We make small gears and turned parts, and sell servos under our own label to makers of 1/16 and 1/18 cars, boats and small robots.
We need a micro digital servo of the 7 kg class, with metal gears, for steering and for robot joints.

1. Volume: 30,000 a year, each with one arm. Our hobs go no finer than module 0.3, and we cannot grind bores under 3 mm.
2. Torque at 6 V: 0.69 N·m for short lifts and 0.88 N·m peak. The payload is a pull of 3.5 kg from a link 20 mm from the axis.
3. Speed: 500° a second without load.
4. Travel: 90° each way from neutral, commanded by pulses of 0.5 to 2.5 ms. It must know its position at switch-on.
5. Chassis: the rigid body drops from above into an opening 29.5 × 13.9 mm. A soft lead exit may be squeezed through. The mounting screws are 35.6 mm apart, in rubber grommets that need 4.4 mm holes.
6. Room: at most 46 mm over the mounting ears, 22 mm below the mounting face and 38 mm in total height.
7. Output: the 25-tooth spline, 5.9 mm across, with an M3 centre thread, so that customers' own arms fit.
8. Supplied arm: holes for M3 ball links at 16 and 20 mm, no play on the spline, and removable.
9. Mass: at most 30 g with the arm, without the lead.
10. Connection: a 250 mm lead with a three-way plug for 0.64 mm square pins at 2.54 mm pitch. The plug carries 3 A at most.
11. Water: spray, mud and short dips. We claim no ingress rating.
12. Abuse: a jammed linkage must not burn it out, and turning the output past its travel by hand must not damage it.

## Design

**What 3.5 kg at 20 mm asks for**

The rated pull is 0.69 / 0.020 = 34.5 N, and the peak pull 44 N. The output must turn at 500°/s, or 83 rpm. A coreless motor, 10 mm across and 15 long, runs at 25,000 rpm and gives 5.6 mN·m at 2.5 A. It fits the 13.9 mm opening with walls round it, and it needs a reduction near 300:1.

The opening sets the body at 29 × 13.4 mm. With 1.1 mm walls, the gears have a room 26.8 long and 11.2 wide.

**Five meshes on two main axes**

| Choice | Taken | Alternative, and why it loses |
|---|---|---|
| Gear layout | Gears 2 and 4 share one pin; gear 3 and the output share the output axis, 7.0 mm away | One axis for each gear: 6.45 + 3 × 7.0 = 27.5 mm from first pin to output, more than the room |
| Number of meshes | Five | Four, with the last kept at 9:26 for strength: the others need 4.64 each, or 8:37 teeth. That wheel is 11.4 mm across in an 11.2 mm room |
| Case | Aluminium middle, nylon covers | All nylon traps the motor's heat. All aluminium doubles the covers' estimated 3.4 g and passes 30 g |
| Output support | Ball bearings | A plain bush at the top loses about 0.15 × 177 N × 2.5 mm = 0.07 N·m at peak, nearly half the motor's reserve |
| Position sensor | Potentiometer on the output | A sensor on the motor cannot tell the output angle at switch-on |

The ratios are 18/8, 35/8, 35/11, 35/11 and 26/9, together 288:1. The first four meshes are module 0.3 and the last is 0.4. The motor stands at the far end, 0.45 mm off the centre plane, which makes room for wheel 1.

**Torque, from winding to spline**

- Lead, plug, bridge and shunt add about 0.2 Ω to the winding's 2.4 Ω. Stall current is 6 / 2.6 = 2.3 A, and stall torque 2.3 × 2.24 = 5.15 mN·m, taken as 5.1.
- At an assumed efficiency of 0.7, the output gets 5.1 × 288 × 0.7 = 1.03 N·m. The controller trims this to 0.9. The reserve covers a winding about 50 K warmer.
- Free speed is 25,000 / 288 = 87 rpm, or 520°/s.
- The rated lift takes 1.5 A and puts 1.5² × 2.4 = 5.4 W into the winding. Holding takes about 0.75 A and 1.3 W, since friction helps.

The last mesh carries 0.88 / 0.0052 = 169 N, or 180 N along the line of action, on a 3 mm face. Contact stress is 0.418 × √(60 × 206,000 / 0.457) = 2,170 MPa. That calls for case-hardened 16MnCr5; the flanks take 2,400 MPa at stall. Only the first mesh is light enough for brass.

**Holding thin pins straight**

The main pin is 1.5 mm thick because pinions 2 and 4 need metal under their teeth: 0.68 and 0.74 mm. Held by the deck alone, it would see 169 × 5.6 − 58 × 3.1 = 770 N·mm, or 2,300 MPa, from gear 4's tangential tooth forces alone. So the upper cover holds its top in a round seat.

The first pin stands over the motor, where the deck is only 1.0 mm thick. The cover steadies it too, in a fork that lies along the line to the main pin. The pins' distance can then differ between milled case and moulded cover without a bind.

**Output shaft, stops and sensor**

The spline shaft runs in an MR95 bearing in the cover. A 2 mm hardened drive shaft continues it down through gear 3 and an MR62 bearing to the potentiometer. A D in the socket clocks the two shafts, so neutral lies midway between the stops.

At peak, the teeth put about 97 N on the upper bearing. A link pulling at the arm's top face adds 44 × 20.4 / 11.25 = 80 N, which makes 177 N, or 139 N at rated torque. With the pull at mid-height of the arm's beam it is 171 and 134 N; a link ball above the top face adds about 4 N per mm. The static rating is 170 N.

The controller stops at ±90°. At ±95°, a spring pin in the output wheel meets a steel plate behind the hub. At peak torque, the stop pin puts 175 N on it, and a pull of 44 N by hand at the arm's outer hole does the same. A nylon rib would take that on about 1 mm² and dent.

The plate is 1.2 mm thick, fits round the cover's pin boss and reaches both side walls. The boss takes 175 N on 3.6 × 1.2 = 4.3 mm², or 41 MPa. Each wall takes about 880 / 7.3 = 120 N on some 2 × 1.2 mm, or 50 MPa. Moist glass-filled nylon bears about 100. The stop pin bends under 175 × 0.7 = 123 N·mm, which is 720 MPa in a solid pin and more in a coiled one, so a hard turn by hand has still to try pin and plate together. Glue holds the plate to the roof. If it lets go, the gears below keep the plate on the boss, though it then rubs on them.

The shaft feels the stop too: 175 × 9 / 11.25 = 140 N at the upper bearing. A pull by hand on an arm that points the same way as the stop pin works against this; on one that points the opposite way, it adds its 80 N. That makes 220 N, 29% over the static rating.

**Keeping water out**

| Place | Seal | Squeeze |
|---|---|---|
| Output neck | O-ring 5 × 1 in a 6.65 mm gland | 17% |
| Both seams | Gasket 1.0 mm high in a 0.8 mm gap | 20% |
| Case screws | Ring 1.4 × 0.4 in a 2.05 mm seat | 19% |
| Lead | Grommet, with 1.08 mm passages on 1.2 mm wires | 10% |

**Pieces at 30,000 a year**

| Pieces | Material | Process | What it asks of the shape |
|---|---|---|---|
| Upper and lower cover | PA6-GF30 | Injection moulding | 0.5° draft; two-plate moulds with no slides |
| Middle case | Aluminium 6061-T6 | Milled, anodised | All pockets open up or down; grooves cut from outside |
| Pinions 1–4, wheels 2–4, output wheel | 16MnCr5 | Turned, broached, hobbed, case-hardened | Small bores sized before the quench |
| Wheel 1, motor pinion | Brass C360 | Turned, hobbed; wheel 1 also broached | |
| Spline shaft | Brass C360 | Turned from drawn serrated rod | Spline at full bar size |
| Drive shaft | Stainless 420 | Turned, milled, hardened, ground | Both flats on one side |
| Stop plate | Stainless 301, hard sheet | Laser cut, deburred | Flat, one thickness |
| Gaskets, grommet | Silicone | Compression moulding | One parting face |
| Arm | Aluminium 6061-T6 | Milled, broached, anodised | Room for chips behind the socket |
| Label, motor pad | PET, foam | Die cutting | |
| Board | FR4 | Etched, placed, reflowed | |

Each compound gear is a wheel pressed on the turned-down teeth of its pinion, so torque passes through keys and not friction alone. Motor, potentiometer, bearings, pins, screws, O-rings, washer, lead and plug are bought.

**No wire fixed to the lower cover**

The flat lead has three 1.2 mm wires and enters just above the lower seam. Two short wires join motor and board. All are soldered in the open. The motor wires lie along the lower cover's floor, but none is fixed to it, so it comes off freely.

**Assembly and service**

1. Press pins and lower bearing into the deck. Fit the motor from below with its pinion on: the 3.22 mm pinion passes the 3.52 mm nose hole.
2. Add drive shaft, gasket, and gears 2, 1, 3 and 4, greased, then the thrust washer.
3. Glue the stop plate under the roof of the upper cover. Press on the output with its bearing and seal, then fit the cover.
4. Turn over. Fit gasket, board with potentiometer, grommet and lower cover, then four long screws that bite into the upper cover.

Four screws open the case. The motor's retaining compound lets go when warmed.

**Check against the brief**

| Need | Verdict |
|---|---|
| 1 Volume, tooling | Met: moulds for the covers, finest module 0.3, no ground bores |
| 2 Torque | Rated torque met on paper. The motor gives 1.03 N·m cold, and 0.88 until the winding is about 50 K warmer, but at peak the upper bearing is about 4% over its static rating, so peak is missed until a stronger one is fitted; efficiency and peak to be tested |
| 3 Speed | 520°/s by calculation, only 4% over, before the drag of gears and seal, which has to be worked out; to be tested |
| 4 Travel, position | Travel and position met: ±90°, stops at ±95°, absolute sensor. The pulse range is left to the firmware; to be tested |
| 5 Chassis | Body and screws met: 29 × 13.4 in 29.5 × 13.9, and 4.4 mm holes 35.6 apart. Lead missed: its 1.2 mm wires cannot pass the 0.5 mm left at the end |
| 6 Room | Met: 41.4 of 46, 20 of 22 and 34.5 of 38 mm, or 37 mm high with the arm on |
| 7 Output | Met: 25 teeth, 5.9 mm, M3 |
| 8 Arm | Met: holes at 16 and 20, clamped by a screw |
| 9 Mass | About 25 g plus 3 g for the arm; to be weighed |
| 10 Connection | Lead and plug met: 250 mm, 2.54 mm pitch, and 2.3 of 3 A at stall. A reversal at full speed could draw nearly twice that, so the firmware must limit it; to be tested |
| 11 Water | To be tested |
| 12 Abuse | Current limit left to the firmware; to be tested. Turning by hand: the stop plate carries 0.88 N·m by calculation. The coiled pin's bending has still to be worked out, and the upper bearing, which can then be 29% over its static rating, must change; a hard turn to be tested |

These weak spots stay open:

- At peak pull on the arm's top face, the upper bearing is about 4% over its static rating, and further over with a link ball that stands higher. It must change, as listed below.
- A pull of 44 N by hand against a stop puts up to 220 N on the same bearing, 29% over, if the arm points away from the stop pin. Its successor must bear that too.
- The last mesh sees 1,920 MPa at rated torque, and the one before it an estimated 1,670. Flanks last indefinitely only below 1,500 MPa, which the last mesh reaches at about 0.42 N·m. How many rated lifts they last is to be worked out, and the number needed asked of the buyer.
- Lifting the rated load without a pause trips the overload protection. The longest single lift is still to be calculated.
- Play at the output is an estimated 0.9°. The buyer has yet to say whether that suits robot joints.

**Open points**

The model that follows still lacks two changes, which hold up its release:

- Lead exit: the grommet must sit back in a recess down the end of the case, which costs room under the board. Its depth, for the wires to turn down inside it, and the way of wall, seam and gasket round it have to be worked out. Without it, the servo does not drop into the buyer's chassis.
- Upper bearing: it needs a static rating above 220 N, plus about 4 N for each mm that a link ball stands over the arm. The room for its seat in the cover has to be found.

design.py (build123d, millimetres) builds the pieces and their assembly, and ends with product, the parts list, where each made piece names the folder of its shop programs. Its other words: bodies: what moves as one, the first standing still; joins: how the copies of a body hold; joints: a tree, each at 0 in the pose drawn; couples: gears, screws, belts and cables; cables: drawn only; order: each copy with the way it comes from, and how far; show: about six seconds of the product at work; beside: lies by the product; yearly: how many are made in a year; spec: the ratings, loads, sizes and flows of such a product; drives: what moves each axis; tools: tool points with their payload. Part 1 of 2:

FILE: design.py
"""Micro digital servo, 7 kg class: plastic covers on an aluminium middle case, five spur meshes, 288:1."""

import math
from collections import namedtuple

from build123d import *


# Case
LENGTH, WIDTH, CORNER = 29, 13.4, 0.8
LOWER_SEAM, UPPER_SEAM = 6.5, 20
DRAFT = 0.5
WALL, INSIDE_FILLET = 1, 0.3  # covers
ROOM_DIAGONAL = 16  # x + y along the corner blocks that take the screws
SCREW_X, SCREW_Y = 12.8, 5
SCREWS = [(sx * SCREW_X, sy * SCREW_Y) for sx, sy in ((1, 1), (-1, 1), (-1, -1), (1, -1))]
OUTPUT_X, PIN_X = 7.2, 0.2
MOTOR_AXIS = (-8.3, -0.45)  # off the centre plane, to make room for wheel 1
EDGE_BLEND = 0.2

# Each cover's spigot enters a rebate of the middle case and presses on a gasket
RIM, REBATE, REBATE_CORNER = 0.5, 1.2, 1
SPIGOT, SPIGOT_PLAY, SPIGOT_END_PLAY = 0.4, 0.05, 0.15  # it locates at the output end; the nylon shrinks and swells toward the motor end
GASKET, GASKET_INSET, BEAD_INSET, BEAD_W, BEAD_H = 0.7, 0.98, 0.17, 0.3, 0.3  # 1 high in a gap of 0.7 to 0.9: squeezed 10 to 30%
PEG_D, PEG_H, PEG_SEAT, PEG_SEAT_H = 2.06, 0.6, 1.98, 0.7  # four hollow pegs button each gasket into the screw holes
LEDGE = 1.1  # from the outside to the pockets of the middle case

# Upper cover
TAB_SPAN, TAB, TAB_CORNER = 41.4, 1.7, 1
TAB_HOLES, TAB_HOLE, TAB_SLOT = 35.6, 4.4, 1.9  # mounting face for micro servo grommets and M2 screws
LABEL_DECK, SHOULDER_END, SHOULDER_X = 27.7, 25.55, -4.5
PLATFORM, PLATFORM_X, PLATFORM_CHAMFER, BOSS_R, BOSS_BLEND = 30.5, 0, 0.7, 4.1, 0.5
RING_D, RING_H, OUTLET_D = 8.6, 0.2, 6
PIP_D, PIP_H = 2.5, 0.55
BEVEL_FOOT_X, BEVEL_FOOT_W, BEVEL_TOP_X, BEVEL_TOP_W = -13.7, 12.4, -12.3, 11.4
LABEL_X, LABEL_L, LABEL_W, LABEL_T, LABEL_RECESS = -8.3, 7, 10.4, 0.1, 0.15
ROOF, CORING_TOP, SEAT_WALL = 26.55, 29.4, 0.8
PILOT_D, PILOT_TOP = 1.2, 24.6  # for the thread-forming case screws
STOP_ANGLE = 95
STOP_PLATE_X, STOP_PLATE_W, STOP_PLATE_T, STOP_PLATE_BORE = -3.6, 11.2, 1.2, 3.65  # from wall to wall under the roof, round the main pin's boss
PIN_BOSS_D, POST_D, POST_FLAT, POST_STEP = 3.6, 2.8, 0.85, 22.2  # the fork's roof clears the longest first pin
MAIN_PIN_ROOM = 0.65  # over the main pin, for the scatter of its length
SEAT_PLAY, POST_PLAY = 0.01, 0.03  # on the bearing and the main pin, whose cores are set to their centres within 0.02, and across the first pin
FORK_PLAY, PIN_LEAD_H = 0.15, 0.3  # the first pin's fork lies along the line to the main pin, so that their distance may scatter

# Middle case
GROOVE_Z, GROOVE_W, GROOVE_PITCH, GROOVE_DEPTH = 9.6, 1, 2.1, 0.55
GROOVE_SHORT, GROOVE_STAGGER, GROOVE_COUNT, GROOVE_CUTTER = 3.5, 3.1, 4, 6
DECK, CEILING, BAY_X, POCKET_CORNER = 17.8, 13.8, -2.3, 1.7
POST_X, POST_GAP = 2.3, 3.5  # two posts at the bay's end carry the board
SCREW_HOLE, SHAFT_HOLE, PIN_PRESS = 1.6, 4, 0.01
NOSE_D, NOSE_PLAY = 3.5, 0.02  # the motor's nose centres it in the deck
SEAT_LEAD, SEAT_LEAD_H = 0.12, 0.2  # 60 degree lead-in of the seats
NOTCH_W, NOTCH_TOP = 5, 9.15

# Lower cover
RELIEF_R, RELIEF_H, BASE_FILLET = 1.7, 1, 0.3
FLOOR, STEP_H, STEP_DIAGONAL = 0.9, 1.7, 14.2
COVER_HOLE, RING_SEAT_D, RING_SEAT_H = 1.5, 2.05, 0.5
MOTOR_ROOM = 10.3

# Gears: module, teeth, profile shift, outside diameter, thinning of the teeth
Gear = namedtuple("Gear", "module teeth shift tip backlash", defaults=[0.015])
PRESSURE_ANGLE = 20
SMALL_PINION = Gear(0.3, 8, 0.45, 3.22, 0.01)
FIRST_WHEEL = Gear(0.3, 18, -0.15, 5.9, 0.03)
SECOND_WHEEL = Gear(0.3, 35, -0.45, 10.78, 0.03)
MIDDLE_PINION = Gear(0.3, 11, 0.55, 4.19)
MIDDLE_WHEEL = Gear(0.3, 35, -0.2, 10.9)
LAST_PINION = Gear(0.4, 9, 0.5, 4.7)
OUTPUT_WHEEL = Gear(0.4, 26, -0.5, 10.8)
FIRST_CENTRES, SECOND_CENTRES = 3.98, 6.45
MOTOR_TO_PIN = math.dist(MOTOR_AXIS, (PIN_X, 0))
FIRST_PIN_ANGLE = math.degrees(math.asin(-MOTOR_AXIS[1] / MOTOR_TO_PIN)
                               + math.acos((FIRST_CENTRES**2 + MOTOR_TO_PIN**2 - SECOND_CENTRES**2) / (2 * FIRST_CENTRES * MOTOR_TO_PIN)))
FIRST_PIN = (MOTOR_AXIS[0] + FIRST_CENTRES * math.cos(math.radians(FIRST_PIN_ANGLE)), MOTOR_AXIS[1] + FIRST_CENTRES * math.sin(math.radians(FIRST_PIN_ANGLE)))

# Compound gears: each wheel is broached to fit the turned-down teeth (the seat) of its pinion; a plain nose keeps the teeth off deck and cover
CompoundGear = namedtuple("CompoundGear", "pinion wheel bore seat_d collar_d collar wheel_w pinion_w nose")
GEAR_1 = CompoundGear(SMALL_PINION, FIRST_WHEEL, 1.03, 2.6, 1.7, 0.1, 0.9, 1.05, 0.1)
GEAR_2 = CompoundGear(MIDDLE_PINION, SECOND_WHEEL, 1.53, 3.6, 2.7, 0.1, 0.7, 1.4, 0)
GEAR_3 = CompoundGear(MIDDLE_PINION, MIDDLE_WHEEL, 2.025, 3.6, 2.7, 0.75, 0.8, 1.85, 0)
GEAR_4 = CompoundGear(LAST_PINION, MIDDLE_WHEEL, 1.525, 3.8, 2.7, 0.1, 1.4, 3.4, 0.15)
SEAT_PRESS, LEAD_IN = 0.02, 0.1
END_PLAY = 0.05  # under and over each gear; with all float taken up, wheels that overlap stay 0.15 apart or more
MOTOR_PINION_W, MOTOR_PINION_BORE, MOTOR_PINION_Z = 1.4, 0.985, 18.8
FIRST_PIN_D, FIRST_PIN_L = 1, 5
MAIN_PIN_D, MAIN_PIN_L, MAIN_PIN_Z = 1.5, 14, 14.9

# Output
SPLINE_TEETH, SPLINE_D, SPLINE_ROOT, SPLINE_LAND = 25, 5.9, 5.25, 0.1  # 25T servo spline
SPLINE_TOP, SPLINE_L, SPLINE_CHAMFER, NECK_D, CENTRE_CHAMFER = 34.5, 3.3, 0.45, 5, 0.25
CENTRE_THREAD, CENTRE_THREAD_L, CENTRE_DRILL, CENTRE_DRILL_L = 3, 4.6, 2.5, 5.4  # M3 for the arm's centre screw
WHEEL_W, HUB_D, HUB_BORE, HUB_FLAT, HUB_PRESS, HUB_CHAMFER = 3, 8.6, 4, 1.5, 0.016, 0.15  # the flat clocks and drives the spline shaft
HUB_STEP_D, HUB_STEP = 5.7, 0.1  # bears on the inner ring only
STOP_PIN_D, STOP_PIN_L, STOP_PIN_Z, STOP_PIN_TIP = 1.2, 4, 25.55, 5.5  # held by the hub alone; a gauge sets its tip this far from the axis
STOP_RECESS_D, STOP_RECESS_H = 1.4, 0.3  # in the shaft's flat: room for the end of a long pin
WASHER_D, WASHER_BORE, WASHER_T = 2.8, 2.1, 0.2
DRIVE_D, DRIVE_Z, DRIVE_CHAMFER = 2, 12.6, 0.15  # ground g5 to slide into its bearing
DRIVE_COLLAR_D, DRIVE_COLLAR = 2.7, 0.4  # stands on the lower inner ring and carries gear 3
DRIVE_FLAT, DRIVE_FLAT_L = 0.5, 2.4  # for the potentiometer
# The drive shaft runs on into the upper bearing. Its keyed end finds the D of the socket before its land is pressed into the mouth
SOCKET_L, SOCKET_LAND, KEY_FLAT, DRIVE_PRESS = 5, 2.1, 0.65, 0.01
SOCKET_DRILL, SOCKET_DRILL_L = 1.9, 2.7
SOCKET_PILOT, SOCKET_PILOT_L, SOCKET_PILOT_X = 1.6, 6.6, -0.175  # in the middle of the D; it runs on as room for the broach's chips
Bearing = namedtuple("Bearing", "bore outside width z")
UPPER_BEARING = Bearing(NECK_D, 9, 2.5, ROOF)  # MR95 on a k5 neck: static rating 170 N, against 134 at the rated torque and 171 at the peak
LOWER_BEARING = Bearing(DRIVE_D, 6, 2.5, DECK - 2.5)  # MR62
LOWER_SEAT = LOWER_BEARING.outside - 0.01  # N7
OUTPUT_PLAY = 0.1  # over the upper bearing
SEAL_CORD, GLAND_D, GLAND_H, GLAND_MOUTH = 1, 6.65, 1.15, 7.2  # squeezed 17%, in a room 1.25 high; the mouth is wider than the ring
GLAND_Z = UPPER_BEARING.z + UPPER_BEARING.width + OUTPUT_PLAY

# Motor, potentiometer and board
MOTOR_D, MOTOR_L, MOTOR_FACE, MOTOR_PLAY = 10, 15, 16.8, 0.05
MOTOR_SHAFT_D, MOTOR_SHAFT_L, MOTOR_CAP_RECESS = 1, 3.5, 0.15
MOTOR_TAG_X, MOTOR_TAG_Y, MOTOR_TAG_H = 2.8, 1.5, 0.7
PAD_D, PAD_T = 4.5, 1.5  # foam in a gap of 1.05: squeezed 30%
POT_W, POT_H, POT_FOOT, POT_ROTOR_D = 9, 2.2, 1.1, 3.6
POT_PLAY, POT_END_PLAY, POT_PRESS = 0.3, 0.1, 0.02  # the shaft centres it, and its rotor grips the shaft's flat
POT_LUG_Y, POT_LUG_PITCH, POT_LUG_H = 4, 2, 2.6
BOARD_X, BOARD_INSET, BOARD_TOP, BOARD_T = -2.05, 1.3, 11.5, 0.8
BOARD_Z, POT_TOP = BOARD_TOP - BOARD_T, BOARD_TOP + POT_FOOT + POT_H
BOARD_SCREWS, BOARD_HEAD_H = [(0.1, y) for y in (-3.4, 3.4)], 1.6
BOARD_SCREW_D, BOARD_SCREW_PITCH, BOARD_SCREW_L, BOARD_HOLE, BOARD_TAP_L, BOARD_DRILL_L = 2, 0.4, 4, 2.2, 3.9, 4.6
LEAD_PADS = [(5.9, y) for y in (-2, 0, 2)]
MOTOR_PADS = [(3.5, y) for y in (-3.3, 3.3)]
POT_PADS = [(OUTPUT_X + k * POT_LUG_PITCH, POT_LUG_Y) for k in (-1, 0, 1)]
LEAD_HOLE, LUG_HOLE, WIRE_HOLE, MOTOR_WIRE_D, BEND_R = 0.8, 0.8, 0.6, 0.7, 3.6

# Case screws
SCREW_D, SCREW_L, SCREW_HEAD_D, SCREW_HEAD_H, SCREW_RING_CORD = 1.4, 23, 2.5, 0.95, 0.4  # shank and ring

# Grommet, lead and plug
LEAD_Z, LEAD_D = 7.9, 1.2
LEAD_GRIP, LEAD_WEB = 0.12, 0.5  # the passage is this much under the wires, and this high between them
COLLAR_L, COLLAR_W, COLLAR_H = 1.2, 6.6, 3.4
NOSE_L, NOSE_ROOT, NOSE_TIP = 3.9, (5.8, 2.8), (5.4, 2.4)
FLANGE_X, FLANGE_L, FLANGE_H, GROMMET_SQUEEZE = 13.25, 0.8, 4, 0.15
PLUG_L, PLUG_W, PLUG_T, PLUG_PITCH = 15, 7.8, 2.7, 2.54  # JR servo plug for 0.64 square pins
SLEEVE_L, SLEEVE_WALL, CONTACT_W, CONTACT_L = 5.4, 0.25, 1.5, 12

# Arm
ARM_HUB_R, ARM_TIP_R, ARM_TIP_X, ARM_CHAMFER = 6, 3.9, 19.2, 0.3
ARM_H, ARM_BEAM = 5.5, 3
ARM_LUG_X, ARM_LUG_W, ARM_LUG_ROUND, ARM_LUG_BLEND, ARM_SLIT = -9.6, 8.4, 2, 1.7, 1
ARM_RECESS_D, ARM_RECESS_H, ARM_HOLE = 7.9, 1, 3.3
ARM_SOCKET_H, ARM_SOCKET_PLAY = 3.05, 0.04  # 25T servo spline
ARM_PILOT_H = 3.5  # room for the broach's chips
ARM_LINKS, ARM_LINK_D = (16, 20), 3  # M3 for ball links
ARM_WINDOW_LINK_R, ARM_WINDOW_END, ARM_WINDOW_RAIL, ARM_WINDOW_CORNER = 2.7, 13.6, 1.85, 0.9
ARM_CLAMP_X, ARM_CLAMP_D, ARM_CLAMP_HOLE, ARM_CLAMP_L = -6.6, 2, 2.2, 8

FLOOR_ANGLE = 53
HANK_ACROSS, HANK_R, HANK_NEAR, HANK_FAR, HANK_PITCH = 6.5, 7, 27, 62, 1.3
ARM_ALONG, ARM_ACROSS = 40, -8.3

UP = (Align.CENTER, Align.CENTER, Align.MIN)
DOWN = (Align.CENTER, Align.CENTER, Align.MAX)


def polar(radius, degrees):
    return radius * math.cos(math.radians(degrees)), radius * math.sin(math.radians(degrees))


def level(z):
    return Plane.XY.offset(z)


def room_corners(inset, start=None, diagonal=None):
    """The inside of the case, clear of the four screws; with start, only what lies beyond that x."""
    x, y = LENGTH / 2 - inset, WIDTH / 2 - inset
    diagonal = diagonal or ROOM_DIAGONAL - (inset - WALL)
    half = [(diagonal - y, -y), (x, x - diagonal), (x, diagonal - x), (diagonal - y, y)]
    other = [(-a, -b) for a, b in half] if start is None else [(start, y), (start, -y)]
    return half + other


def room(inset, z=0, corner=POCKET_CORNER, start=None, diagonal=None):
    with BuildSketch(level(z)) as outline:
        Polygon(*room_corners(inset, start, diagonal), align=None)
        fillet(outline.vertices(), corner)
    return outline.sketch


def case_outline(z=0):
    with BuildSketch(level(z)) as outline:
        RectangleRounded(LENGTH, WIDTH, CORNER)
    return outline.sketch


def rebate(play=0, z=0):
    with BuildSketch(level(z)) as outline:
        RectangleRounded(LENGTH - 2 * (RIM + play), WIDTH - 2 * (RIM + play), REBATE_CORNER - play)
    return outline.sketch


def spigot(z):
    with BuildSketch(level(z)) as outline, Locations(((SPIGOT_END_PLAY - SPIGOT_PLAY) / 2, 0)):
        RectangleRounded(LENGTH - 2 * RIM - SPIGOT_PLAY - SPIGOT_END_PLAY, WIDTH - 2 * (RIM + SPIGOT_PLAY), REBATE_CORNER - SPIGOT_PLAY)
    return outline.sketch


def d_shape(diameter, flat, z=0):
    """A circle with a flat on +x, this far from the axis."""
    with BuildSketch(level(z)) as outline:
        Circle(diameter / 2)
        with Locations((flat, 0)):
            Rectangle(diameter, diameter, align=(Align.MIN, Align.CENTER), mode=Mode.SUBTRACT)
    return outline.sketch


def fork(z, flare=0):
    """The first pin's seat: a slot that runs out toward the main pin."""
    width = FIRST_PIN_D + POST_PLAY + 2 * flare
    with BuildSketch(level(z)) as outline, Locations(Location(FIRST_PIN, FIRST_TO_MAIN)):
        SlotCenterPoint((POST_FLAT / 2, 0), (-FORK_PLAY, 0), width)
    return outline.sketch


def stop_plate_outline(z=0):
    """Behind the hub, clear of the upper bearing as the cover goes on; its two ends meet the stop pin."""
    side, angle = STOP_PLATE_W / 2, math.radians(STOP_ANGLE)
    middle = OUTPUT_X - STOP_PIN_D / 2 / math.sin(angle)
    end = middle + side / math.tan(angle)
    with BuildSketch(level(z)) as outline:
        Polygon((STOP_PLATE_X, side), (STOP_PLATE_X, -side), (end, -side), (middle, 0), (end, side), align=None)
        with Locations((OUTPUT_X, 0)):
            Circle(UPPER_BEARING.outside / 2 + 0.1, mode=Mode.SUBTRACT)
        with Locations((PIN_X, 0)):
            Circle(STOP_PLATE_BORE / 2, mode=Mode.SUBTRACT)
        fillet([v for v in outline.vertices() if abs(v.Y) > side - 0.01], 0.2)
    return outline.sketch


def make_upper_cover():
    slope = (LABEL_DECK - SHOULDER_END) / (LENGTH / 2 + SHOULDER_X)
    with BuildPart() as cover:
        # Shell, cut down to its falling shoulders, and the bevelled label deck
        extrude(case_outline(UPPER_SEAM), LABEL_DECK - UPPER_SEAM, taper=DRAFT)
        with BuildSketch(Plane.XZ):
            Polygon((SHOULDER_X, LABEL_DECK), (-LENGTH / 2, LABEL_DECK), (-LENGTH / 2, SHOULDER_END), align=None)
        extrude(amount=WIDTH, both=True, mode=Mode.SUBTRACT)
        fillet([e for e in cover.edges() if e.bounding_box().min.Z > UPPER_SEAM + TAB and e.bounding_box().size.Y < WIDTH - CORNER], EDGE_BLEND)
        with BuildPart() as deck:
            for z, x, width in ((SHOULDER_END, BEVEL_FOOT_X, BEVEL_FOOT_W), (LABEL_DECK, BEVEL_TOP_X, BEVEL_TOP_W)):
                with BuildSketch(level(z)), Locations((x, 0)):
                    Rectangle(PLATFORM_X - x, width, align=(Align.MIN, Align.CENTER))
            loft(ruled=True)
            fillet([e for e in deck.edges() if e.center().Z > SHOULDER_END + TAB / 2 and e.center().X < SHOULDER_X], EDGE_BLEND)
        with BuildSketch(level(LABEL_DECK)), Locations((LABEL_X, 0)):
            RectangleRounded(LABEL_L + 0.2, LABEL_W + 0.2, CORNER)
        extrude(amount=-LABEL_RECESS, mode=Mode.SUBTRACT)

        # Platform, blended into the boss over the main pin; the ring round the output and the pip
        with BuildPart() as platform:
            with BuildSketch(level(UPPER_SEAM)) as outline:
                with Locations((PLATFORM_X, 0)):
                    RectangleRounded(LENGTH / 2 - PLATFORM_X, WIDTH, CORNER, align=(Align.MIN, Align.CENTER))
                with Locations((PIN_X, 0)):
                    Circle(BOSS_R)
                fillet([v for v in outline.vertices() if abs(v.Y) < BOSS_R + BOSS_BLEND], BOSS_BLEND)
            extrude(amount=PLATFORM - UPPER_SEAM)
            draft(platform.faces().filter_by(Plane.XY, reverse=True), level(UPPER_SEAM), DRAFT)
            chamfer(platform.faces().sort_by(Axis.Z)[-1].edges(), PLATFORM_CHAMFER)
        with Locations((OUTPUT_X, 0, PLATFORM)):
            Cylinder(RING_D / 2, RING_H, align=UP)
        fillet(cover.faces().sort_by(Axis.Z)[-1].edges(), 0.15)
        with Locations((PIN_X, 0, PLATFORM)):
            Cylinder(PIP_D / 2, PIP_H, align=UP)
        fillet(cover.faces().sort_by(Axis.Z)[-1].edges(), 0.3)

        # Tabs
        with BuildPart() as tabs:
            with BuildSketch(level(UPPER_SEAM)):
                RectangleRounded(TAB_SPAN, WIDTH, TAB_CORNER)
            extrude(amount=TAB, taper=DRAFT)
            with BuildSketch(level(UPPER_SEAM)):
                with GridLocations(TAB_HOLES, 0, 2, 1):
                    Circle(TAB_HOLE / 2)
                with GridLocations(TAB_SPAN - 1, 0, 2, 1):
                    Rectangle(2, TAB_SLOT)
            extrude(amount=TAB, mode=Mode.SUBTRACT)
            fillet(tabs.faces().sort_by(Axis.Z)[-1].edges(), EDGE_BLEND)
        extrude(spigot(UPPER_SEAM), -SPIGOT)

        # Gear room: its roof follows the shoulders
        with BuildPart(mode=Mode.SUBTRACT) as gear_room:
            extrude(room(WALL, UPPER_SEAM - SPIGOT, 1), ROOF - UPPER_SEAM + SPIGOT, taper=DRAFT)
            with BuildSketch(Plane.XZ):
                Polygon((SHOULDER_X, ROOF), (-LENGTH / 2, ROOF), (-LENGTH / 2, ROOF - LABEL_DECK + SHOULDER_END), align=None)
            extrude(amount=WIDTH, both=True, mode=Mode.SUBTRACT)
            roof = [edge for face in gear_room.faces() if face.normal_at().Z > 0.5 for edge in face.edges()]
            along_walls = [edge for edge in roof if abs(edge.center().Y) > WALL or abs(edge.center().X) > LENGTH / 2 - 2 * WALL]
            fillet(along_walls, INSIDE_FILLET)
        with BuildSketch(level(ROOF)), Locations((LABEL_X - 0.6, 0)):
            RectangleRounded(LABEL_L - 2, LABEL_W - 2, CORNER)
        extrude(amount=-slope * LABEL_L - 0.5, taper=-DRAFT, mode=Mode.SUBTRACT)

        # Coring round the bearing seat and the pin boss
        with BuildSketch(level(CORING_TOP)):
            add(room(WALL + 0.1, corner=1, start=PLATFORM_X + WALL + 0.1))
            with Locations((OUTPUT_X, 0)):
                Circle(UPPER_BEARING.outside / 2 + SEAT_WALL, mode=Mode.SUBTRACT)
                Rectangle(5.6, WIDTH, mode=Mode.SUBTRACT)
            with Locations((PIN_X, 0)):
                Rectangle(8, PIN_BOSS_D + 0.4, mode=Mode.SUBTRACT)
            with BuildSketch(), Locations((PIN_X, 0)):
                Circle(BOSS_R - WALL)
                Circle(PIN_BOSS_D / 2, mode=Mode.SUBTRACT)
                Rectangle(2 * BOSS_R, 2 * BOSS_R, align=(Align.MAX, Align.CENTER), mode=Mode.INTERSECT)
        extrude(amount=ROOF - INSIDE_FILLET - CORING_TOP, mode=Mode.SUBTRACT)

        # Bearing seat, O-ring gland and outlet
        with BuildSketch(Plane.XZ.shift_origin((OUTPUT_X, 0, 0))):
            seat, mouth = (UPPER_BEARING.outside + SEAT_PLAY) / 2, UPPER_BEARING.z
            Polygon((0, mouth), (seat + 0.2, mouth), (seat, mouth + 0.3), (seat, GLAND_Z), (GLAND_MOUTH / 2, GLAND_Z), (GLAND_D / 2, GLAND_Z + 0.35),
                    (GLAND_D / 2, GLAND_Z + GLAND_H), (OUTLET_D / 2, GLAND_Z + GLAND_H), (OUTLET_D / 2, SPLINE_TOP), (0, SPLINE_TOP), align=None)
        revolve(axis=Axis((OUTPUT_X, 0, 0), (0, 0, 1)), mode=Mode.SUBTRACT)

        # The stop plate lies flat against the roof: its seat cuts through the fillets there
        extrude(stop_plate_outline(ROOF), -STOP_PLATE_T, mode=Mode.SUBTRACT)

        # Boss for the main pin, and a forked post that steadies the first pin just above its gear, with a flat to clear wheel 4
        boss_z, post_z = GEAR_4_Z + height(GEAR_4) + END_PLAY, GEAR_1_Z + 2 * END_PLAY
        with Locations((PIN_X, 0, boss_z)):
            Cylinder(PIN_BOSS_D / 2, ROOF + 1 - boss_z, align=UP)
        with BuildPart():
            with BuildSketch(level(post_z)), Locations(FIRST_PIN):
                Circle(POST_D / 2)
            extrude(amount=ROOF + 0.3 - post_z, taper=-DRAFT)
            with Locations(Location((*FIRST_PIN, POST_STEP), FIRST_TO_MAIN) * Pos(POST_FLAT, 0)):
                Box(POST_D, 2 * POST_D, POST_STEP - post_z, align=(Align.MIN, Align.CENTER, Align.MAX), mode=Mode.SUBTRACT)
        with Locations((PIN_X, 0, boss_z)):
            seat = (MAIN_PIN_D + SEAT_PLAY) / 2
            Cylinder(seat, MAIN_PIN_Z + MAIN_PIN_L + MAIN_PIN_ROOM - boss_z, align=UP, mode=Mode.SUBTRACT)
            Cone(seat + seat / 4, seat, PIN_LEAD_H, align=UP, mode=Mode.SUBTRACT)
        extrude(fork(post_z), POST_STEP - post_z, mode=Mode.SUBTRACT)
        loft([fork(post_z, SEAT_LEAD), fork(post_z + PIN_LEAD_H)], ruled=True, mode=Mode.SUBTRACT)
        with Locations(*[(x, y, UPPER_SEAM - SPIGOT) for x, y in SCREWS]):
            Cylinder(PILOT_D / 2, PILOT_TOP - UPPER_SEAM + SPIGOT, align=UP, mode=Mode.SUBTRACT)
            Cone(COVER_HOLE / 2, PILOT_D / 2, SPIGOT, align=UP, mode=Mode.SUBTRACT)
    return cover.part


def groove_ends(k):
    """Where the cutter's centre starts and stops on the two sides, for the k-th groove from the top."""
    run_out = math.sqrt(GROOVE_DEPTH * (GROOVE_CUTTER - GROOVE_DEPTH))
    short = LENGTH / 2 - GROOVE_SHORT + run_out
    y = WIDTH / 2 - GROOVE_DEPTH + GROOVE_CUTTER / 2
    return (short - k * GROOVE_STAGGER, -y), (short, y)


def groove_level(k):
    return GROOVE_Z + (GROOVE_COUNT - 1 - k) * GROOVE_PITCH


def pot_pocket(z=0):
    with BuildSketch(level(z)) as outline, Locations((OUTPUT_X, 0)):
        RectangleRounded(POT_W + POT_PLAY, POT_W + POT_PLAY, POCKET_CORNER)
    return outline.sketch


def notch(x, squeeze=0, z=0):
    """The grommet's notch, which flares at its mouth; with squeeze, the neck that fills it, z lower."""
    side, mouth, top = (NOTCH_W + squeeze) / 2, LOWER_SEAM - z, NOTCH_TOP + squeeze - z
    half = [(side + SEAT_LEAD, mouth - squeeze), *[(side + SEAT_LEAD, mouth)] * bool(squeeze), (side, mouth + SEAT_LEAD_H), (side, top)]
    with BuildSketch(Plane.YZ.offset(x)) as outline:
        Polygon(*half, *[(-y, height) for y, height in reversed(half)], align=None)
    return outline.sketch


def make_middle_case():
    with BuildPart() as case:
        extrude(case_outline(LOWER_SEAM), UPPER_SEAM - LOWER_SEAM)

        # Cooling grooves round both ends: short on the left of each side, staggered on the right
        for k in range(GROOVE_COUNT):
            start, end = groove_ends(k)
            with BuildSketch(mode=Mode.PRIVATE) as groove:
                Polygon(start, (LENGTH, start[1]), (LENGTH, end[1]), end, (end[0], 0), (start[0] - 1, 0), (start[0], -1), align=None)
                RectangleRounded(LENGTH - 2 * GROOVE_DEPTH, WIDTH - 2 * GROOVE_DEPTH, CORNER, mode=Mode.SUBTRACT)
                with Locations(start, end):
                    Circle(GROOVE_CUTTER / 2)
            with BuildSketch(level(groove_level(k))), PolarLocations(0, 2):
                add(groove.sketch)
            extrude(amount=GROOVE_W, mode=Mode.SUBTRACT)

        # Both rebates, with their lead-ins
        for seam, way in ((UPPER_SEAM, -1), (LOWER_SEAM, 1)):
            extrude(rebate(0, seam), way * REBATE, mode=Mode.SUBTRACT)
            loft([rebate(-SEAT_LEAD, seam), rebate(0, seam + way * SEAT_LEAD_H)], ruled=True, mode=Mode.SUBTRACT)

        # From above: gear pocket, and the seats of the lower bearing, the pins and the motor's nose
        extrude(room(LEDGE, UPPER_SEAM), DECK - UPPER_SEAM, mode=Mode.SUBTRACT)
        with Locations((OUTPUT_X, 0, DECK)):
            CounterBoreHole(SHAFT_HOLE / 2, LOWER_SEAT / 2, DECK - LOWER_BEARING.z, DECK - CEILING)
            Cone(LOWER_SEAT / 2, LOWER_SEAT / 2 + SEAT_LEAD, SEAT_LEAD_H, align=DOWN, mode=Mode.SUBTRACT)
        with Locations((PIN_X, 0, DECK)):
            CounterSinkHole((MAIN_PIN_D - PIN_PRESS) / 2, MAIN_PIN_D / 2 + SEAT_LEAD, DECK - MAIN_PIN_Z, 60)
        with Locations((*FIRST_PIN, DECK)):
            CounterSinkHole((FIRST_PIN_D - PIN_PRESS) / 2, (FIRST_PIN_D + SEAT_LEAD) / 2, DECK - MOTOR_FACE, 60)
        with Locations((*MOTOR_AXIS, DECK)):
            Hole((NOSE_D + NOSE_PLAY) / 2, DECK - MOTOR_FACE)

        # From below: electronics bay with the board's two posts, potentiometer pocket, motor bore and the grommet's notch
        extrude(room(LEDGE, LOWER_SEAM, start=BAY_X), BOARD_TOP - LOWER_SEAM, mode=Mode.SUBTRACT)
        with BuildSketch(level(BOARD_TOP)):
            add(room(LEDGE, start=POST_X))
            with Locations((BAY_X, 0)):
                RectangleRounded(OUTPUT_X - BAY_X, POST_GAP, POCKET_CORNER, align=(Align.MIN, Align.CENTER))
        extrude(amount=CEILING - BOARD_TOP, mode=Mode.SUBTRACT)
        extrude(pot_pocket(CEILING), POT_TOP + POT_END_PLAY - CEILING, mode=Mode.SUBTRACT)
        with Locations(*[Location((x, y, BOARD_TOP), (180, 0, 0)) for x, y in BOARD_SCREWS]):
            Hole(BOARD_SCREW_D / 2, BOARD_TAP_L)
            Hole((BOARD_SCREW_D - BOARD_SCREW_PITCH) / 2, BOARD_DRILL_L)
        with Locations((*MOTOR_AXIS, LOWER_SEAM + REBATE)):
            radius = (MOTOR_D + MOTOR_PLAY) / 2
            Cylinder(radius, MOTOR_FACE - LOWER_SEAM - REBATE, align=UP, mode=Mode.SUBTRACT)
            Cone(radius + SEAT_LEAD, radius, SEAT_LEAD_H, align=UP, mode=Mode.SUBTRACT)
        extrude(notch(LENGTH / 2), 3 * LEDGE, both=True, mode=Mode.SUBTRACT)

        # Screw holes, with the seats of the gaskets' pegs
        with Locations(*[(x, y, UPPER_SEAM - REBATE) for x, y in SCREWS], *[Location((x, y, LOWER_SEAM + REBATE), (180, 0, 0)) for x, y in SCREWS]):
            CounterBoreHole(SCREW_HOLE / 2, PEG_SEAT / 2, PEG_SEAT_H)
    return case.part


def make_lower_cover():
    with BuildPart() as cover:
        # Tub, with rounded corner reliefs for the screw heads
        extrude(case_outline(LOWER_SEAM), -LOWER_SEAM, taper=DRAFT)
        with BuildSketch(), GridLocations(2 * (SCREW_X + RELIEF_R), 2 * (SCREW_Y + RELIEF_R), 2, 2):
            RectangleRounded(4 * RELIEF_R, 4 * RELIEF_R, RELIEF_R)
        extrude(amount=RELIEF_H, mode=Mode.SUBTRACT)
        fillet([e for e in cover.edges() if abs(e.center().Z - RELIEF_H) < 0.01 and (abs(e.center().X) > SCREW_X + 1 or abs(e.center().Y) > SCREW_Y + 1)
                and e.bounding_box().min.Z > RELIEF_H / 2 and min(LENGTH / 2 - abs(e.center().X), WIDTH / 2 - abs(e.center().Y)) < CORNER / 2], EDGE_BLEND)
        fillet(cover.faces().sort_by(Axis.Z)[0].edges(), BASE_FILLET)

        # Spigot, open at the grommet, and the room, which steps in over the reliefs
        top = LOWER_SEAM + SPIGOT
        extrude(spigot(LOWER_SEAM), SPIGOT)
        with Locations((LENGTH / 2, 0, LOWER_SEAM)):
            Box(6 * LEDGE, NOTCH_W + 2 * SEAT_LEAD, SPIGOT, align=UP, mode=Mode.SUBTRACT)
        extrude(room(WALL, top, 1), STEP_H - top, taper=DRAFT, mode=Mode.SUBTRACT)
        extrude(room(WALL + 0.1, STEP_H, 1, diagonal=STEP_DIAGONAL), FLOOR - STEP_H, mode=Mode.SUBTRACT)
        fillet(cover.edges(Select.LAST).group_by(Axis.Z)[0], INSIDE_FILLET)
        with BuildSketch(level(STEP_H)), Locations(MOTOR_AXIS):
            Circle(MOTOR_ROOM / 2)
        extrude(amount=top - STEP_H, taper=-DRAFT, mode=Mode.SUBTRACT)

        with Locations(*[(x, y, RELIEF_H) for x, y in SCREWS]):
            Hole(COVER_HOLE / 2)
            Cylinder(RING_SEAT_D / 2, RING_SEAT_H, align=UP, mode=Mode.SUBTRACT)  # seat of the screw's seal
    return cover.part


def make_upper_gasket():
    with BuildPart() as gasket:
        with BuildSketch():
            add(rebate(0.03))
            add(room(GASKET_INSET), mode=Mode.SUBTRACT)
        extrude(amount=GASKET)
        with BuildSketch(level(GASKET)):
            add(rebate(BEAD_INSET))
            add(rebate(BEAD_INSET + BEAD_W), mode=Mode.SUBTRACT)
        extrude(amount=BEAD_H)
        fillet(gasket.faces().sort_by(Axis.Z)[-1].edges(), BEAD_W / 3)
        with Locations(*SCREWS):
            Cylinder(PEG_D / 2, PEG_H, align=DOWN)
        chamfer(gasket.edges().group_by(Axis.Z)[0], LEAD_IN)
        with Locations(*SCREWS):
            Hole(SCREW_D / 2)
    return gasket.part


def make_lower_gasket():
    with BuildPart() as gasket:
        add(make_upper_gasket())
        with Locations((LENGTH / 2, 0, 0)):
            Box(6 * LEDGE, NOTCH_W, GASKET + BEAD_H, align=UP, mode=Mode.SUBTRACT)  # its ends butt against the grommet
    return gasket.part


def make_stop_plate():
    with BuildPart() as plate:
        extrude(stop_plate_outline(), STOP_PLATE_T)
    return plate.part


def make_label():
    with BuildPart() as label:
        with BuildSketch():
            RectangleRounded(LABEL_L, LABEL_W, CORNER - 0.1)
        extrude(amount=LABEL_T)
    return label.part


def lead_passage(x):
    """Follows the three wires of the flat lead, to seal on them and hold them."""
    with BuildSketch(Plane.YZ.offset(x)) as passage:
        with GridLocations(LEAD_D, 0, 3, 1):
            Circle((LEAD_D - LEAD_GRIP) / 2)
        Rectangle(2 * LEAD_D, LEAD_WEB)
    return passage.sketch


def make_grommet():
    wall, nose = LENGTH / 2, LENGTH / 2 + COLLAR_L
    with BuildPart() as grommet:
        with BuildSketch(Plane.YZ.offset(wall)):
            RectangleRounded(COLLAR_W, COLLAR_H, 0.6)
        extrude(amount=COLLAR_L)
        fillet(grommet.faces().sort_by(Axis.X)[-1].edges(), 0.25)
        for x, size in ((nose, NOSE_ROOT), (nose + NOSE_L, NOSE_TIP)):
            with BuildSketch(Plane.YZ.offset(x)):
                RectangleRounded(*size, 0.7)
        loft(ruled=True)
        fillet(grommet.faces().sort_by(Axis.X)[-1].edges(), 0.3)

        # Neck, squeezed in the notch, and the flange behind the wall
        extrude(notch(FLANGE_X, GROMMET_SQUEEZE, LEAD_Z), wall - FLANGE_X)
        with BuildSketch(Plane.YZ.offset(FLANGE_X)):
            RectangleRounded(NOTCH_W + GROMMET_SQUEEZE, FLANGE_H, 0.4)
        extrude(amount=-FLANGE_L)
        extrude(lead_passage(wall), 2 * NOSE_L, both=True, mode=Mode.SUBTRACT)
    return grommet.part


def root_radius(gear):
    return gear.module * (gear.teeth / 2 - 1.25 + gear.shift)


def base_radius(gear):
    return gear.module * gear.teeth / 2 * math.cos(math.radians(PRESSURE_ANGLE))


def half_tooth(gear, radius):
    """Half the angle that an involute tooth fills at this radius, in degrees."""
    pitch, here = math.radians(PRESSURE_ANGLE), math.acos(min(1, base_radius(gear) / radius))
    thickness = gear.module * (math.pi / 2 + 2 * gear.shift * math.tan(pitch)) - gear.backlash
    return math.degrees(thickness / (gear.module * gear.teeth) + math.tan(pitch) - pitch - math.tan(here) + here)


def teeth(gear):
    """A spur gear's outline, with a tooth on +x."""
    root, tip, step = root_radius(gear), gear.tip / 2, 360 / gear.teeth
    foot = max(root, base_radius(gear))
    at_foot, at_tip = half_tooth(gear, foot), half_tooth(gear, tip)
    with BuildLine() as tooth:
        for side in (-1, 1):
            ThreePointArc(*[polar(r, side * half_tooth(gear, r)) for r in (foot, (foot + tip) / 2, tip)])
            if foot > root:
                Line(polar(root, side * at_foot), polar(foot, side * at_foot))
        ThreePointArc(*[polar(tip, a) for a in (-at_tip, 0, at_tip)])
        ThreePointArc(*[polar(root, a) for a in (at_foot, step / 2, step - at_foot)])
    with BuildSketch() as outline:
        make_face([edge.rotate(Axis.Z, k * step) for k in range(gear.teeth) for edge in tooth.edges()])
    return outline.sketch


def height(gear):
    return gear.collar + gear.wheel_w + gear.pinion_w + gear.nose


def wheel_pilot(gear):
    """The drilled hole that the broach starts from."""
    return round(2 * root_radius(gear.pinion) + 0.25, 1)


def wheel_keyways(gear):
    """The corners of the broached bore: one keyway for each turned-down tooth of the pinion."""
    inner, outer = wheel_pilot(gear) / 2 + 0.02, (gear.seat_d - SEAT_PRESS) / 2
    half_width = max(r * math.sin(math.radians(half_tooth(gear.pinion, r))) for r in (inner, (inner + outer) / 2, outer))
    at_inner, at_outer = (math.degrees(math.asin(half_width / r)) for r in (inner, outer))
    corners = ((inner, -at_inner), (outer, -at_outer), (outer, 0), (outer, at_outer), (inner, at_inner))
    return [polar(r, a + k * 360 / gear.pinion.teeth) for k in range(gear.pinion.teeth) for r, a in corners]


def pinion_profile(gear):
    """Radius and height of the turned blank, from its collar to its toothed end."""
    seat, shoulder = gear.seat_d / 2, gear.collar + gear.wheel_w
    neck = [(gear.collar_d / 2, gear.collar - 0.15)] if gear.collar > 0.5 else []
    return [(gear.collar_d / 2, 0), *neck, (seat, gear.collar + LEAD_IN), (seat, shoulder), (gear.pinion.tip / 2, shoulder), (gear.pinion.tip / 2, shoulder + gear.pinion_w)]


def pinion_of(gear):
    with BuildPart() as pinion:
        with BuildSketch(Plane.XZ):
            bore, top = gear.bore / 2, height(gear)
            nose = [(gear.collar_d / 2, top - gear.nose), (gear.collar_d / 2, top)] if gear.nose else []
            Polygon((bore, LEAD_IN), (bore + LEAD_IN, 0), *pinion_profile(gear), *nose, (bore + LEAD_IN, top), (bore, top - LEAD_IN), align=None)
        revolve(axis=Axis.Z)
        with BuildSketch():
            Circle(gear.pinion.tip)
            add(teeth(gear.pinion._replace(tip=gear.pinion.tip + 0.02)), mode=Mode.SUBTRACT)
        extrude(amount=height(gear), mode=Mode.SUBTRACT)
    return pinion.part


def wheel_of(gear):
    with BuildPart() as wheel:
        with BuildSketch():
            add(teeth(gear.wheel))
            Polygon(*wheel_keyways(gear), align=None, mode=Mode.SUBTRACT)
        extrude(amount=gear.wheel_w)
    return wheel.part


def make_pinion_1():
    return pinion_of(GEAR_1)


def make_pinion_2():
    return pinion_of(GEAR_2)


def make_pinion_3():
    return pinion_of(GEAR_3)


def make_pinion_4():
    return pinion_of(GEAR_4)


def make_wheel_1():
    return wheel_of(GEAR_1)


def make_wheel_2():
    return wheel_of(GEAR_2)


def make_wheel_3():
    return wheel_of(GEAR_3)


def make_wheel_4():
    return wheel_of(GEAR_4)


def make_motor_pinion():
    with BuildPart() as pinion:
        extrude(teeth(SMALL_PINION), MOTOR_PINION_W)
        with Locations((0, 0, MOTOR_PINION_W)):
            CounterSinkHole(MOTOR_PINION_BORE / 2, MOTOR_PINION_BORE / 2 + LEAD_IN, counter_sink_angle=90)
    return pinion.part


def make_output_wheel():
    top = UPPER_BEARING.z - WHEEL_Z
    with BuildPart() as wheel:
        extrude(teeth(OUTPUT_WHEEL), WHEEL_W)
        Cylinder(HUB_D / 2, top - HUB_STEP, align=UP)
        Cylinder(HUB_STEP_D / 2, top, align=UP)
        extrude(d_shape(HUB_BORE, HUB_FLAT), top, mode=Mode.SUBTRACT)
        with Locations((0, 0, top)):
            CounterSinkHole(HUB_FLAT - LEAD_IN, HUB_BORE / 2 + HUB_CHAMFER, counter_sink_angle=90)
        with Locations((0, 0, STOP_PIN_Z - WHEEL_Z)):
            Cylinder(STOP_PIN_D / 2, HUB_D, rotation=(0, 90, 0), align=UP, mode=Mode.SUBTRACT)
    return wheel.part


def spline(play=0):
    """The corners of the 25T serration."""
    step, tip, root = 360 / SPLINE_TEETH, (SPLINE_D + play) / 2, (SPLINE_ROOT + play) / 2
    land = math.degrees(SPLINE_LAND / SPLINE_D)
    corners = ((tip, -land), (tip, land), (root, step / 2 - land), (root, step / 2 + land))
    return [polar(r, a + k * step) for k in range(SPLINE_TEETH) for r, a in corners]


def spline_shaft_profile():
    """Radius and height of the turned shaft, from the wheel's seat to the top of the spline."""
    seat, neck, tip = (HUB_BORE + HUB_PRESS) / 2, NECK_D / 2, SPLINE_D / 2 + 0.05
    shoulder, top = UPPER_BEARING.z - WHEEL_Z, SPLINE_TOP - WHEEL_Z
    run = tip - neck
    return [(seat - 0.15, 0), (seat, 0.3), (seat, shoulder), (neck - 0.05, shoulder), (neck, shoulder + 0.15), (neck, top - SPLINE_L), (tip, top - SPLINE_L + run),
            (tip, top - run), (SPLINE_D / 2 - SPLINE_CHAMFER, top)]


def drill_point(d):
    return d / 2 / math.tan(math.radians(59))


def make_spline_shaft():
    top = SPLINE_TOP - WHEEL_Z
    with BuildPart() as shaft:
        with BuildSketch():
            Polygon(*spline(), align=None)
        extrude(amount=top)
        with BuildSketch(Plane.XZ):
            # Below, the drive shaft's socket, reamed at its mouth; above, the M3 hole for the arm's screw
            mouth, drilled, thread, core = DRIVE_D / 2, SOCKET_DRILL / 2, CENTRE_THREAD / 2, CENTRE_DRILL / 2
            Polygon((0, SOCKET_DRILL_L + drill_point(SOCKET_DRILL)),
                    (drilled, SOCKET_DRILL_L), (drilled, SOCKET_LAND + 0.1), (mouth, SOCKET_LAND + 0.1), (mouth, DRIVE_CHAMFER), (mouth + DRIVE_CHAMFER, 0),
                    *spline_shaft_profile(),
                    (thread + CENTRE_CHAMFER, top), (thread, top - CENTRE_CHAMFER), (thread, top - CENTRE_THREAD_L), (core, top - CENTRE_THREAD_L),
                    (core, top - CENTRE_DRILL_L), (0, top - CENTRE_DRILL_L), align=None)
        revolve(axis=Axis.Z, mode=Mode.INTERSECT)

        # The socket's pilot and its broached D; the flat for the output wheel, and its recess behind the stop pin
        with Locations((SOCKET_PILOT_X, 0, 0)):
            Cylinder(SOCKET_PILOT / 2, SOCKET_PILOT_L, align=UP, mode=Mode.SUBTRACT)
        extrude(d_shape(DRIVE_D - DRIVE_PRESS, KEY_FLAT - DRIVE_PRESS / 2), SOCKET_L, mode=Mode.SUBTRACT)
        with Locations((HUB_FLAT + HUB_PRESS / 2, 0, 0)):
            Box(NECK_D, NECK_D, UPPER_BEARING.z - WHEEL_Z, align=(Align.MIN, Align.CENTER, Align.MIN), mode=Mode.SUBTRACT)
            with Locations((0, 0, STOP_PIN_Z - WHEEL_Z)):
                Cylinder(STOP_RECESS_D / 2, STOP_RECESS_H, rotation=(0, -90, 0), align=UP, mode=Mode.SUBTRACT)
    return shaft.part

def make_drive_shaft():
    land = WHEEL_Z - DRIVE_Z
    with BuildPart() as shaft:
        Cylinder(DRIVE_D / 2, land + SOCKET_L, align=UP)
        chamfer(shaft.edges().filter_by(GeomType.CIRCLE), DRIVE_CHAMFER)
        with Locations((0, 0, DECK - DRIVE_Z)):
            Cylinder(DRIVE_COLLAR_D / 2, DRIVE_COLLAR, align=UP)
        with Locations((0, 0, land)):
            Cylinder((DRIVE_D + DRIVE_PRESS) / 2, SOCKET_LAND, align=UP)

        # Both flats face the stop pin, which sets the potentiometer's neutral midway between the stops
        for flat, z, length in ((DRIVE_FLAT, 0, DRIVE_FLAT_L), (KEY_FLAT, land + SOCKET_DRILL_L, SOCKET_L)):
            with Locations((flat, 0, z)):
                Box(DRIVE_D, DRIVE_D, length, align=(Align.MIN, Align.CENTER, Align.MIN), mode=Mode.SUBTRACT)
    return shaft.part


def arm_outline(z=0, beam=True):
    """The arm from above; without its beam, the hub and the clamp lugs."""
    lean = math.degrees(math.acos((ARM_HUB_R - ARM_TIP_R) / ARM_TIP_X))
    hub, (tip_x, tip_y) = polar(ARM_HUB_R, lean), polar(ARM_TIP_R, lean)
    with BuildSketch(level(z)) as outline:
        Circle(ARM_HUB_R)
        Rectangle(-ARM_LUG_X, ARM_LUG_W, align=(Align.MAX, Align.CENTER))
        fillet(outline.vertices().filter_by_position(Axis.X, -ARM_HUB_R, 0), ARM_LUG_BLEND)
        if beam:
            Polygon(hub, (hub[0], -hub[1]), (ARM_TIP_X + tip_x, -tip_y), (ARM_TIP_X + tip_x, tip_y), align=None)
            with Locations((ARM_TIP_X, 0)):
                Circle(ARM_TIP_R)
    return outline.sketch


def arm_window_half(x):
    return ARM_HUB_R - ARM_WINDOW_RAIL - x * (ARM_HUB_R - ARM_TIP_R) / ARM_TIP_X


def arm_window(z=0):
    with BuildSketch(level(z)) as window:
        Polygon(*[(x, side * arm_window_half(x)) for x, side in ((0, 1), (0, -1), (ARM_WINDOW_END, -1), (ARM_WINDOW_END, 1))], align=None)
        Circle(ARM_HUB_R, mode=Mode.SUBTRACT)
        with Locations((ARM_LINKS[0], 0)):
            Circle(ARM_WINDOW_LINK_R, mode=Mode.SUBTRACT)
        fillet([v for v in window.vertices() if abs(v.Y) > 1], ARM_WINDOW_CORNER)
    return window.sketch


def make_arm():
    with BuildPart() as arm:
        extrude(arm_outline(ARM_H), -ARM_BEAM)
        extrude(arm_window(ARM_H), -ARM_H, mode=Mode.SUBTRACT)
        chamfer(arm.faces().sort_by(Axis.Z)[-1].edges(), ARM_CHAMFER)
        extrude(arm_outline(beam=False), ARM_H - ARM_BEAM)
        with BuildSketch(Plane.XZ) as lugs:
            with Locations((ARM_LUG_X, 0)):
                Rectangle(2 * ARM_TIP_X, ARM_H, align=Align.MIN)
            fillet(lugs.vertices().group_by(Axis.X)[0], ARM_LUG_ROUND)
        extrude(amount=2 * ARM_HUB_R, both=True, mode=Mode.INTERSECT)
        with Locations((0, 0, ARM_H)):
            CounterBoreHole(ARM_HOLE / 2, ARM_RECESS_D / 2, ARM_RECESS_H)
            Cone(ARM_RECESS_D / 2, ARM_RECESS_D / 2 + ARM_CHAMFER, ARM_CHAMFER, align=DOWN, mode=Mode.SUBTRACT)
        with Locations(*[(x, 0, ARM_H) for x in ARM_LINKS]):
            CounterSinkHole(ARM_LINK_D / 2, ARM_LINK_D / 2 + ARM_CHAMFER, counter_sink_angle=90)
        with BuildSketch():
            Polygon(*spline(ARM_SOCKET_PLAY), align=None)
        extrude(amount=ARM_SOCKET_H, mode=Mode.SUBTRACT)
        Cylinder(SPLINE_ROOT / 2, ARM_PILOT_H, align=UP, mode=Mode.SUBTRACT)

        # Slit, and the clamp screw's hole: clear in one lug, tapped M2 in the other
        Box(-ARM_LUG_X, ARM_SLIT, ARM_H, align=(Align.MAX, Align.CENTER, Align.MIN), mode=Mode.SUBTRACT)
        with Locations(Plane((ARM_CLAMP_X, 0, ARM_H / 2), z_dir=(0, -1, 0))):
            Cylinder(ARM_CLAMP_HOLE / 2, ARM_HUB_R, align=UP, mode=Mode.SUBTRACT)
            Cylinder(ARM_CLAMP_D / 2, ARM_HUB_R, align=DOWN, mode=Mode.SUBTRACT)
    return arm.part


def board_outline():
    return room(BOARD_INSET, corner=POCKET_CORNER - BOARD_INSET + LEDGE, start=BOARD_X)


def make_board():
    with BuildPart() as board:
        extrude(board_outline(), BOARD_T)
        for places, d in ((LEAD_PADS, LEAD_HOLE), (MOTOR_PADS, WIRE_HOLE), (POT_PADS, LUG_HOLE), (BOARD_SCREWS, BOARD_HOLE)):
            with Locations(*places):
                Hole(d / 2)
    return board.part


def make_motor_pad():
    with BuildPart() as pad:
        Cylinder(PAD_D / 2, PAD_T, align=UP)
    return pad.part


# Bought parts


def make_motor_can():
    with BuildPart() as can:
        Cylinder(MOTOR_D / 2, MOTOR_L, align=DOWN)
        fillet(can.edges().group_by(Axis.Z)[-1], 0.4)
        Cylinder(NOSE_D / 2, 0.5, align=UP)  # nose of the front bearing
        with Locations((0, 0, -MOTOR_L)):
            Cylinder(MOTOR_D / 2 - 0.5, MOTOR_CAP_RECESS, align=UP, mode=Mode.SUBTRACT)
        with Locations(*[(MOTOR_TAG_X, y, MOTOR_CAP_RECESS - MOTOR_L) for y in (-MOTOR_TAG_Y, MOTOR_TAG_Y)]):
            Box(0.2, 1, MOTOR_TAG_H + MOTOR_CAP_RECESS, align=DOWN)  # solder tags
        with Locations((0, 0, 0.5)):
            Hole(MOTOR_SHAFT_D / 2 + 0.02, MOTOR_L - 1.5)
    return can.part


def make_motor_shaft():
    with BuildPart() as shaft:
        with Locations((0, 0, MOTOR_SHAFT_L)):
            Cylinder(MOTOR_SHAFT_D / 2, MOTOR_SHAFT_L + MOTOR_L - 2.1, align=DOWN)
        chamfer(shaft.edges().group_by(Axis.Z)[-1], LEAD_IN)
    return shaft.part


def make_potentiometer():
    with BuildPart() as pot:
        with BuildSketch():
            RectangleRounded(POT_W, POT_W, POCKET_CORNER)
            Circle(POT_ROTOR_D / 2 + 0.03, mode=Mode.SUBTRACT)
        extrude(amount=-POT_H)
        with Locations((0, 0, -POT_H / 2)):
            Cylinder(POT_ROTOR_D + 0.1, 1.1, mode=Mode.SUBTRACT)  # room of the wiper disc
        with Locations((0, POT_LUG_Y, -POT_H)), GridLocations(POT_LUG_PITCH, 0, 3, 1):
            Box(0.6, 0.3, POT_LUG_H, align=DOWN)  # solder lugs
            Box(1.1, 0.3, POT_FOOT, align=DOWN)  # their shoulders stand on the board, with two feet opposite
        with Locations((0, -POT_LUG_Y, -POT_H)), GridLocations(2 * POT_LUG_PITCH, 0, 2, 1):
            Cylinder(0.5, POT_FOOT, align=DOWN)
    return pot.part


def make_potentiometer_rotor():
    with BuildPart() as rotor:
        Cylinder(POT_ROTOR_D / 2, POT_H - 0.2)
        Cylinder(POT_ROTOR_D, 1)
        extrude(d_shape(DRIVE_D, DRIVE_FLAT - POT_PRESS), POT_H, both=True, mode=Mode.SUBTRACT)
        with Locations((0, 0, POT_H / 2 - 0.1)):
            CounterSinkHole(DRIVE_FLAT / 2, DRIVE_D / 2 + LEAD_IN, counter_sink_angle=110)
    return rotor.part


def inner_ring(bearing):
    with BuildPart() as ring:
        Cylinder(bearing.bore / 2 + 0.4, bearing.width, align=UP)
        Hole(bearing.bore / 2)
    return ring.part


def outer_ring(bearing):
    """With the balls and their cage, which lie a little inside the faces."""
    with BuildPart() as ring:
        Cylinder(bearing.outside / 2, bearing.width, align=UP)
        chamfer(ring.edges().filter_by(GeomType.CIRCLE), LEAD_IN)
        with Locations((0, 0, 0), (0, 0, bearing.width)):
            Cylinder(bearing.outside / 2 - 0.4, 0.3, mode=Mode.SUBTRACT)
        Hole(bearing.bore / 2 + 0.42)
    return ring.part


def make_upper_inner_ring():
    return inner_ring(UPPER_BEARING)


def make_upper_outer_ring():
    return outer_ring(UPPER_BEARING)


def make_lower_inner_ring():
    return inner_ring(LOWER_BEARING)


def make_lower_outer_ring():
    return outer_ring(LOWER_BEARING)


def pin(d, length):
    with BuildPart() as rod:
        Cylinder(d / 2, length, align=UP)
        chamfer(rod.edges().filter_by(GeomType.CIRCLE), d / 10)
    return rod.part


def make_first_pin():
    return pin(FIRST_PIN_D, FIRST_PIN_L)


def make_main_pin():
    return pin(MAIN_PIN_D, MAIN_PIN_L)


def make_stop_pin():
    return pin(STOP_PIN_D, STOP_PIN_L)


def make_thrust_washer():
    with BuildPart() as washer:
        Cylinder(WASHER_D / 2, WASHER_T, align=UP)
        Hole(WASHER_BORE / 2)
    return washer.part


def o_ring(bore, cord):
    with BuildPart() as ring:
        Torus((bore + cord) / 2, cord / 2)
    return ring.part


def make_output_seal():
    return o_ring(NECK_D, SEAL_CORD)


def make_screw_seal():
    return o_ring(SCREW_D, SCREW_RING_CORD)


def make_case_screw():
    with BuildPart() as screw:
        Cylinder(SCREW_HEAD_D / 2, SCREW_HEAD_H, align=UP)
        fillet(screw.edges().group_by(Axis.Z)[-1], 0.4)
        Cylinder(SCREW_D / 2, SCREW_L, align=DOWN)
        chamfer(screw.edges().group_by(Axis.Z)[0], 0.25)
        with BuildSketch(level(SCREW_HEAD_H)), PolarLocations(0, 2, angular_range=180):
            Rectangle(1.5, 0.4)  # cross recess PH00
        extrude(amount=-0.6, taper=10, mode=Mode.SUBTRACT)
    return screw.part


def socket_screw(d, length, head_d, head_h, key, rounding):
    with BuildPart() as screw:
        Cylinder(head_d / 2, head_h, align=UP)
        fillet(screw.edges().group_by(Axis.Z)[-1], rounding)
        Cylinder(d / 2, length, align=DOWN)
        chamfer(screw.edges().group_by(Axis.Z)[0], d / 8)
        with BuildSketch(level(head_h)):
            RegularPolygon(key / 2, 6, major_radius=False)
        extrude(amount=-0.55 * head_h, mode=Mode.SUBTRACT)
    return screw.part


def make_clamp_screw():
    return socket_screw(ARM_CLAMP_D, ARM_CLAMP_L, 3.8, 2, 1.5, 0.25)


def make_board_screw():
    with BuildPart() as screw:
        Cylinder(BOARD_SCREW_D, BOARD_HEAD_H, align=UP)
        fillet(screw.edges().group_by(Axis.Z)[-1], 0.8)
        Cylinder(BOARD_SCREW_D / 2, BOARD_SCREW_L, align=DOWN)
        chamfer(screw.edges().group_by(Axis.Z)[0], 0.2)
        with BuildSketch(level(BOARD_HEAD_H)), PolarLocations(0, 2, angular_range=180):
            Rectangle(2.1, 0.5)  # cross recess PH0
        extrude(amount=-1, taper=10, mode=Mode.SUBTRACT)
    return screw.part


def make_plug():
    """Along x from its wire end, on edge, with the two keyed corners of the JR pattern."""
    with BuildPart() as plug:
        with BuildSketch(Plane.YZ) as section:
            Rectangle(PLUG_T, PLUG_W)
            chamfer(section.vertices().group_by(Axis.X)[0], 0.6)
        extrude(amount=PLUG_L)
        Box(SLEEVE_L, PLUG_T + 2 * SLEEVE_WALL, PLUG_W + 2 * SLEEVE_WALL, align=(Align.MIN, Align.CENTER, Align.CENTER))
        for size, depth in ((CONTACT_W, PLUG_L - 1), (0.9, PLUG_L)):
            with BuildSketch(Plane.YZ), GridLocations(0, PLUG_PITCH, 1, 3):
                Rectangle(size, size)
            extrude(amount=depth, mode=Mode.SUBTRACT)
        with Locations(*[(PLUG_L - 5, PLUG_T / 2, k * PLUG_PITCH) for k in (-1, 0, 1)]):
            Box(2.5, PLUG_T - 1, 1.2, mode=Mode.SUBTRACT)  # latch windows
    return plug.part


def make_plug_contact():
    with BuildPart() as contact:
        with BuildSketch(Plane.YZ):
            Rectangle(CONTACT_W, CONTACT_W)
        extrude(amount=CONTACT_L)
        with Locations((CONTACT_L, 0, 0)):
            Box(CONTACT_L, 0.64, 0.64, mode=Mode.SUBTRACT)
    return contact.part


# Heights of the gears; gear 1 stands on its head
GEAR_1_Z = DECK + END_PLAY + height(GEAR_1)
GEAR_2_Z = DECK + END_PLAY
GEAR_3_Z = DECK + DRIVE_COLLAR + END_PLAY
GEAR_4_Z = GEAR_2_Z + height(GEAR_2) + END_PLAY
WHEEL_Z = GEAR_3_Z + height(GEAR_3) + END_PLAY + WASHER_T
FIRST_TO_MAIN = math.degrees(math.atan2(-FIRST_PIN[1], PIN_X - FIRST_PIN[0]))


def meshed(turn, wheel, toward, pinion):
    """How far a pinion is turned to mesh with a wheel that is turned by turn and sees it in the direction toward."""
    return toward + 180 + 180 / pinion.teeth - (turn - toward) * wheel.teeth / pinion.teeth


TURN_4 = meshed(0, OUTPUT_WHEEL, 180, LAST_PINION)
TURN_3 = meshed(TURN_4, MIDDLE_WHEEL, 0, MIDDLE_PINION)
TURN_2 = meshed(TURN_3, MIDDLE_WHEEL, 180, MIDDLE_PINION)
TURN_1 = meshed(TURN_2, SECOND_WHEEL, FIRST_TO_MAIN + 180, SMALL_PINION)
TURN_MOTOR = meshed(TURN_1, FIRST_WHEEL, FIRST_PIN_ANGLE + 180, SMALL_PINION)

AT_GEAR_1 = Location((*FIRST_PIN, GEAR_1_Z), TURN_1) * Rot(180, 0, 0)
AT_GEAR_2 = Location((PIN_X, 0, GEAR_2_Z), TURN_2)
AT_GEAR_3 = Location((OUTPUT_X, 0, GEAR_3_Z), TURN_3)
AT_GEAR_4 = Location((PIN_X, 0, GEAR_4_Z), TURN_4)
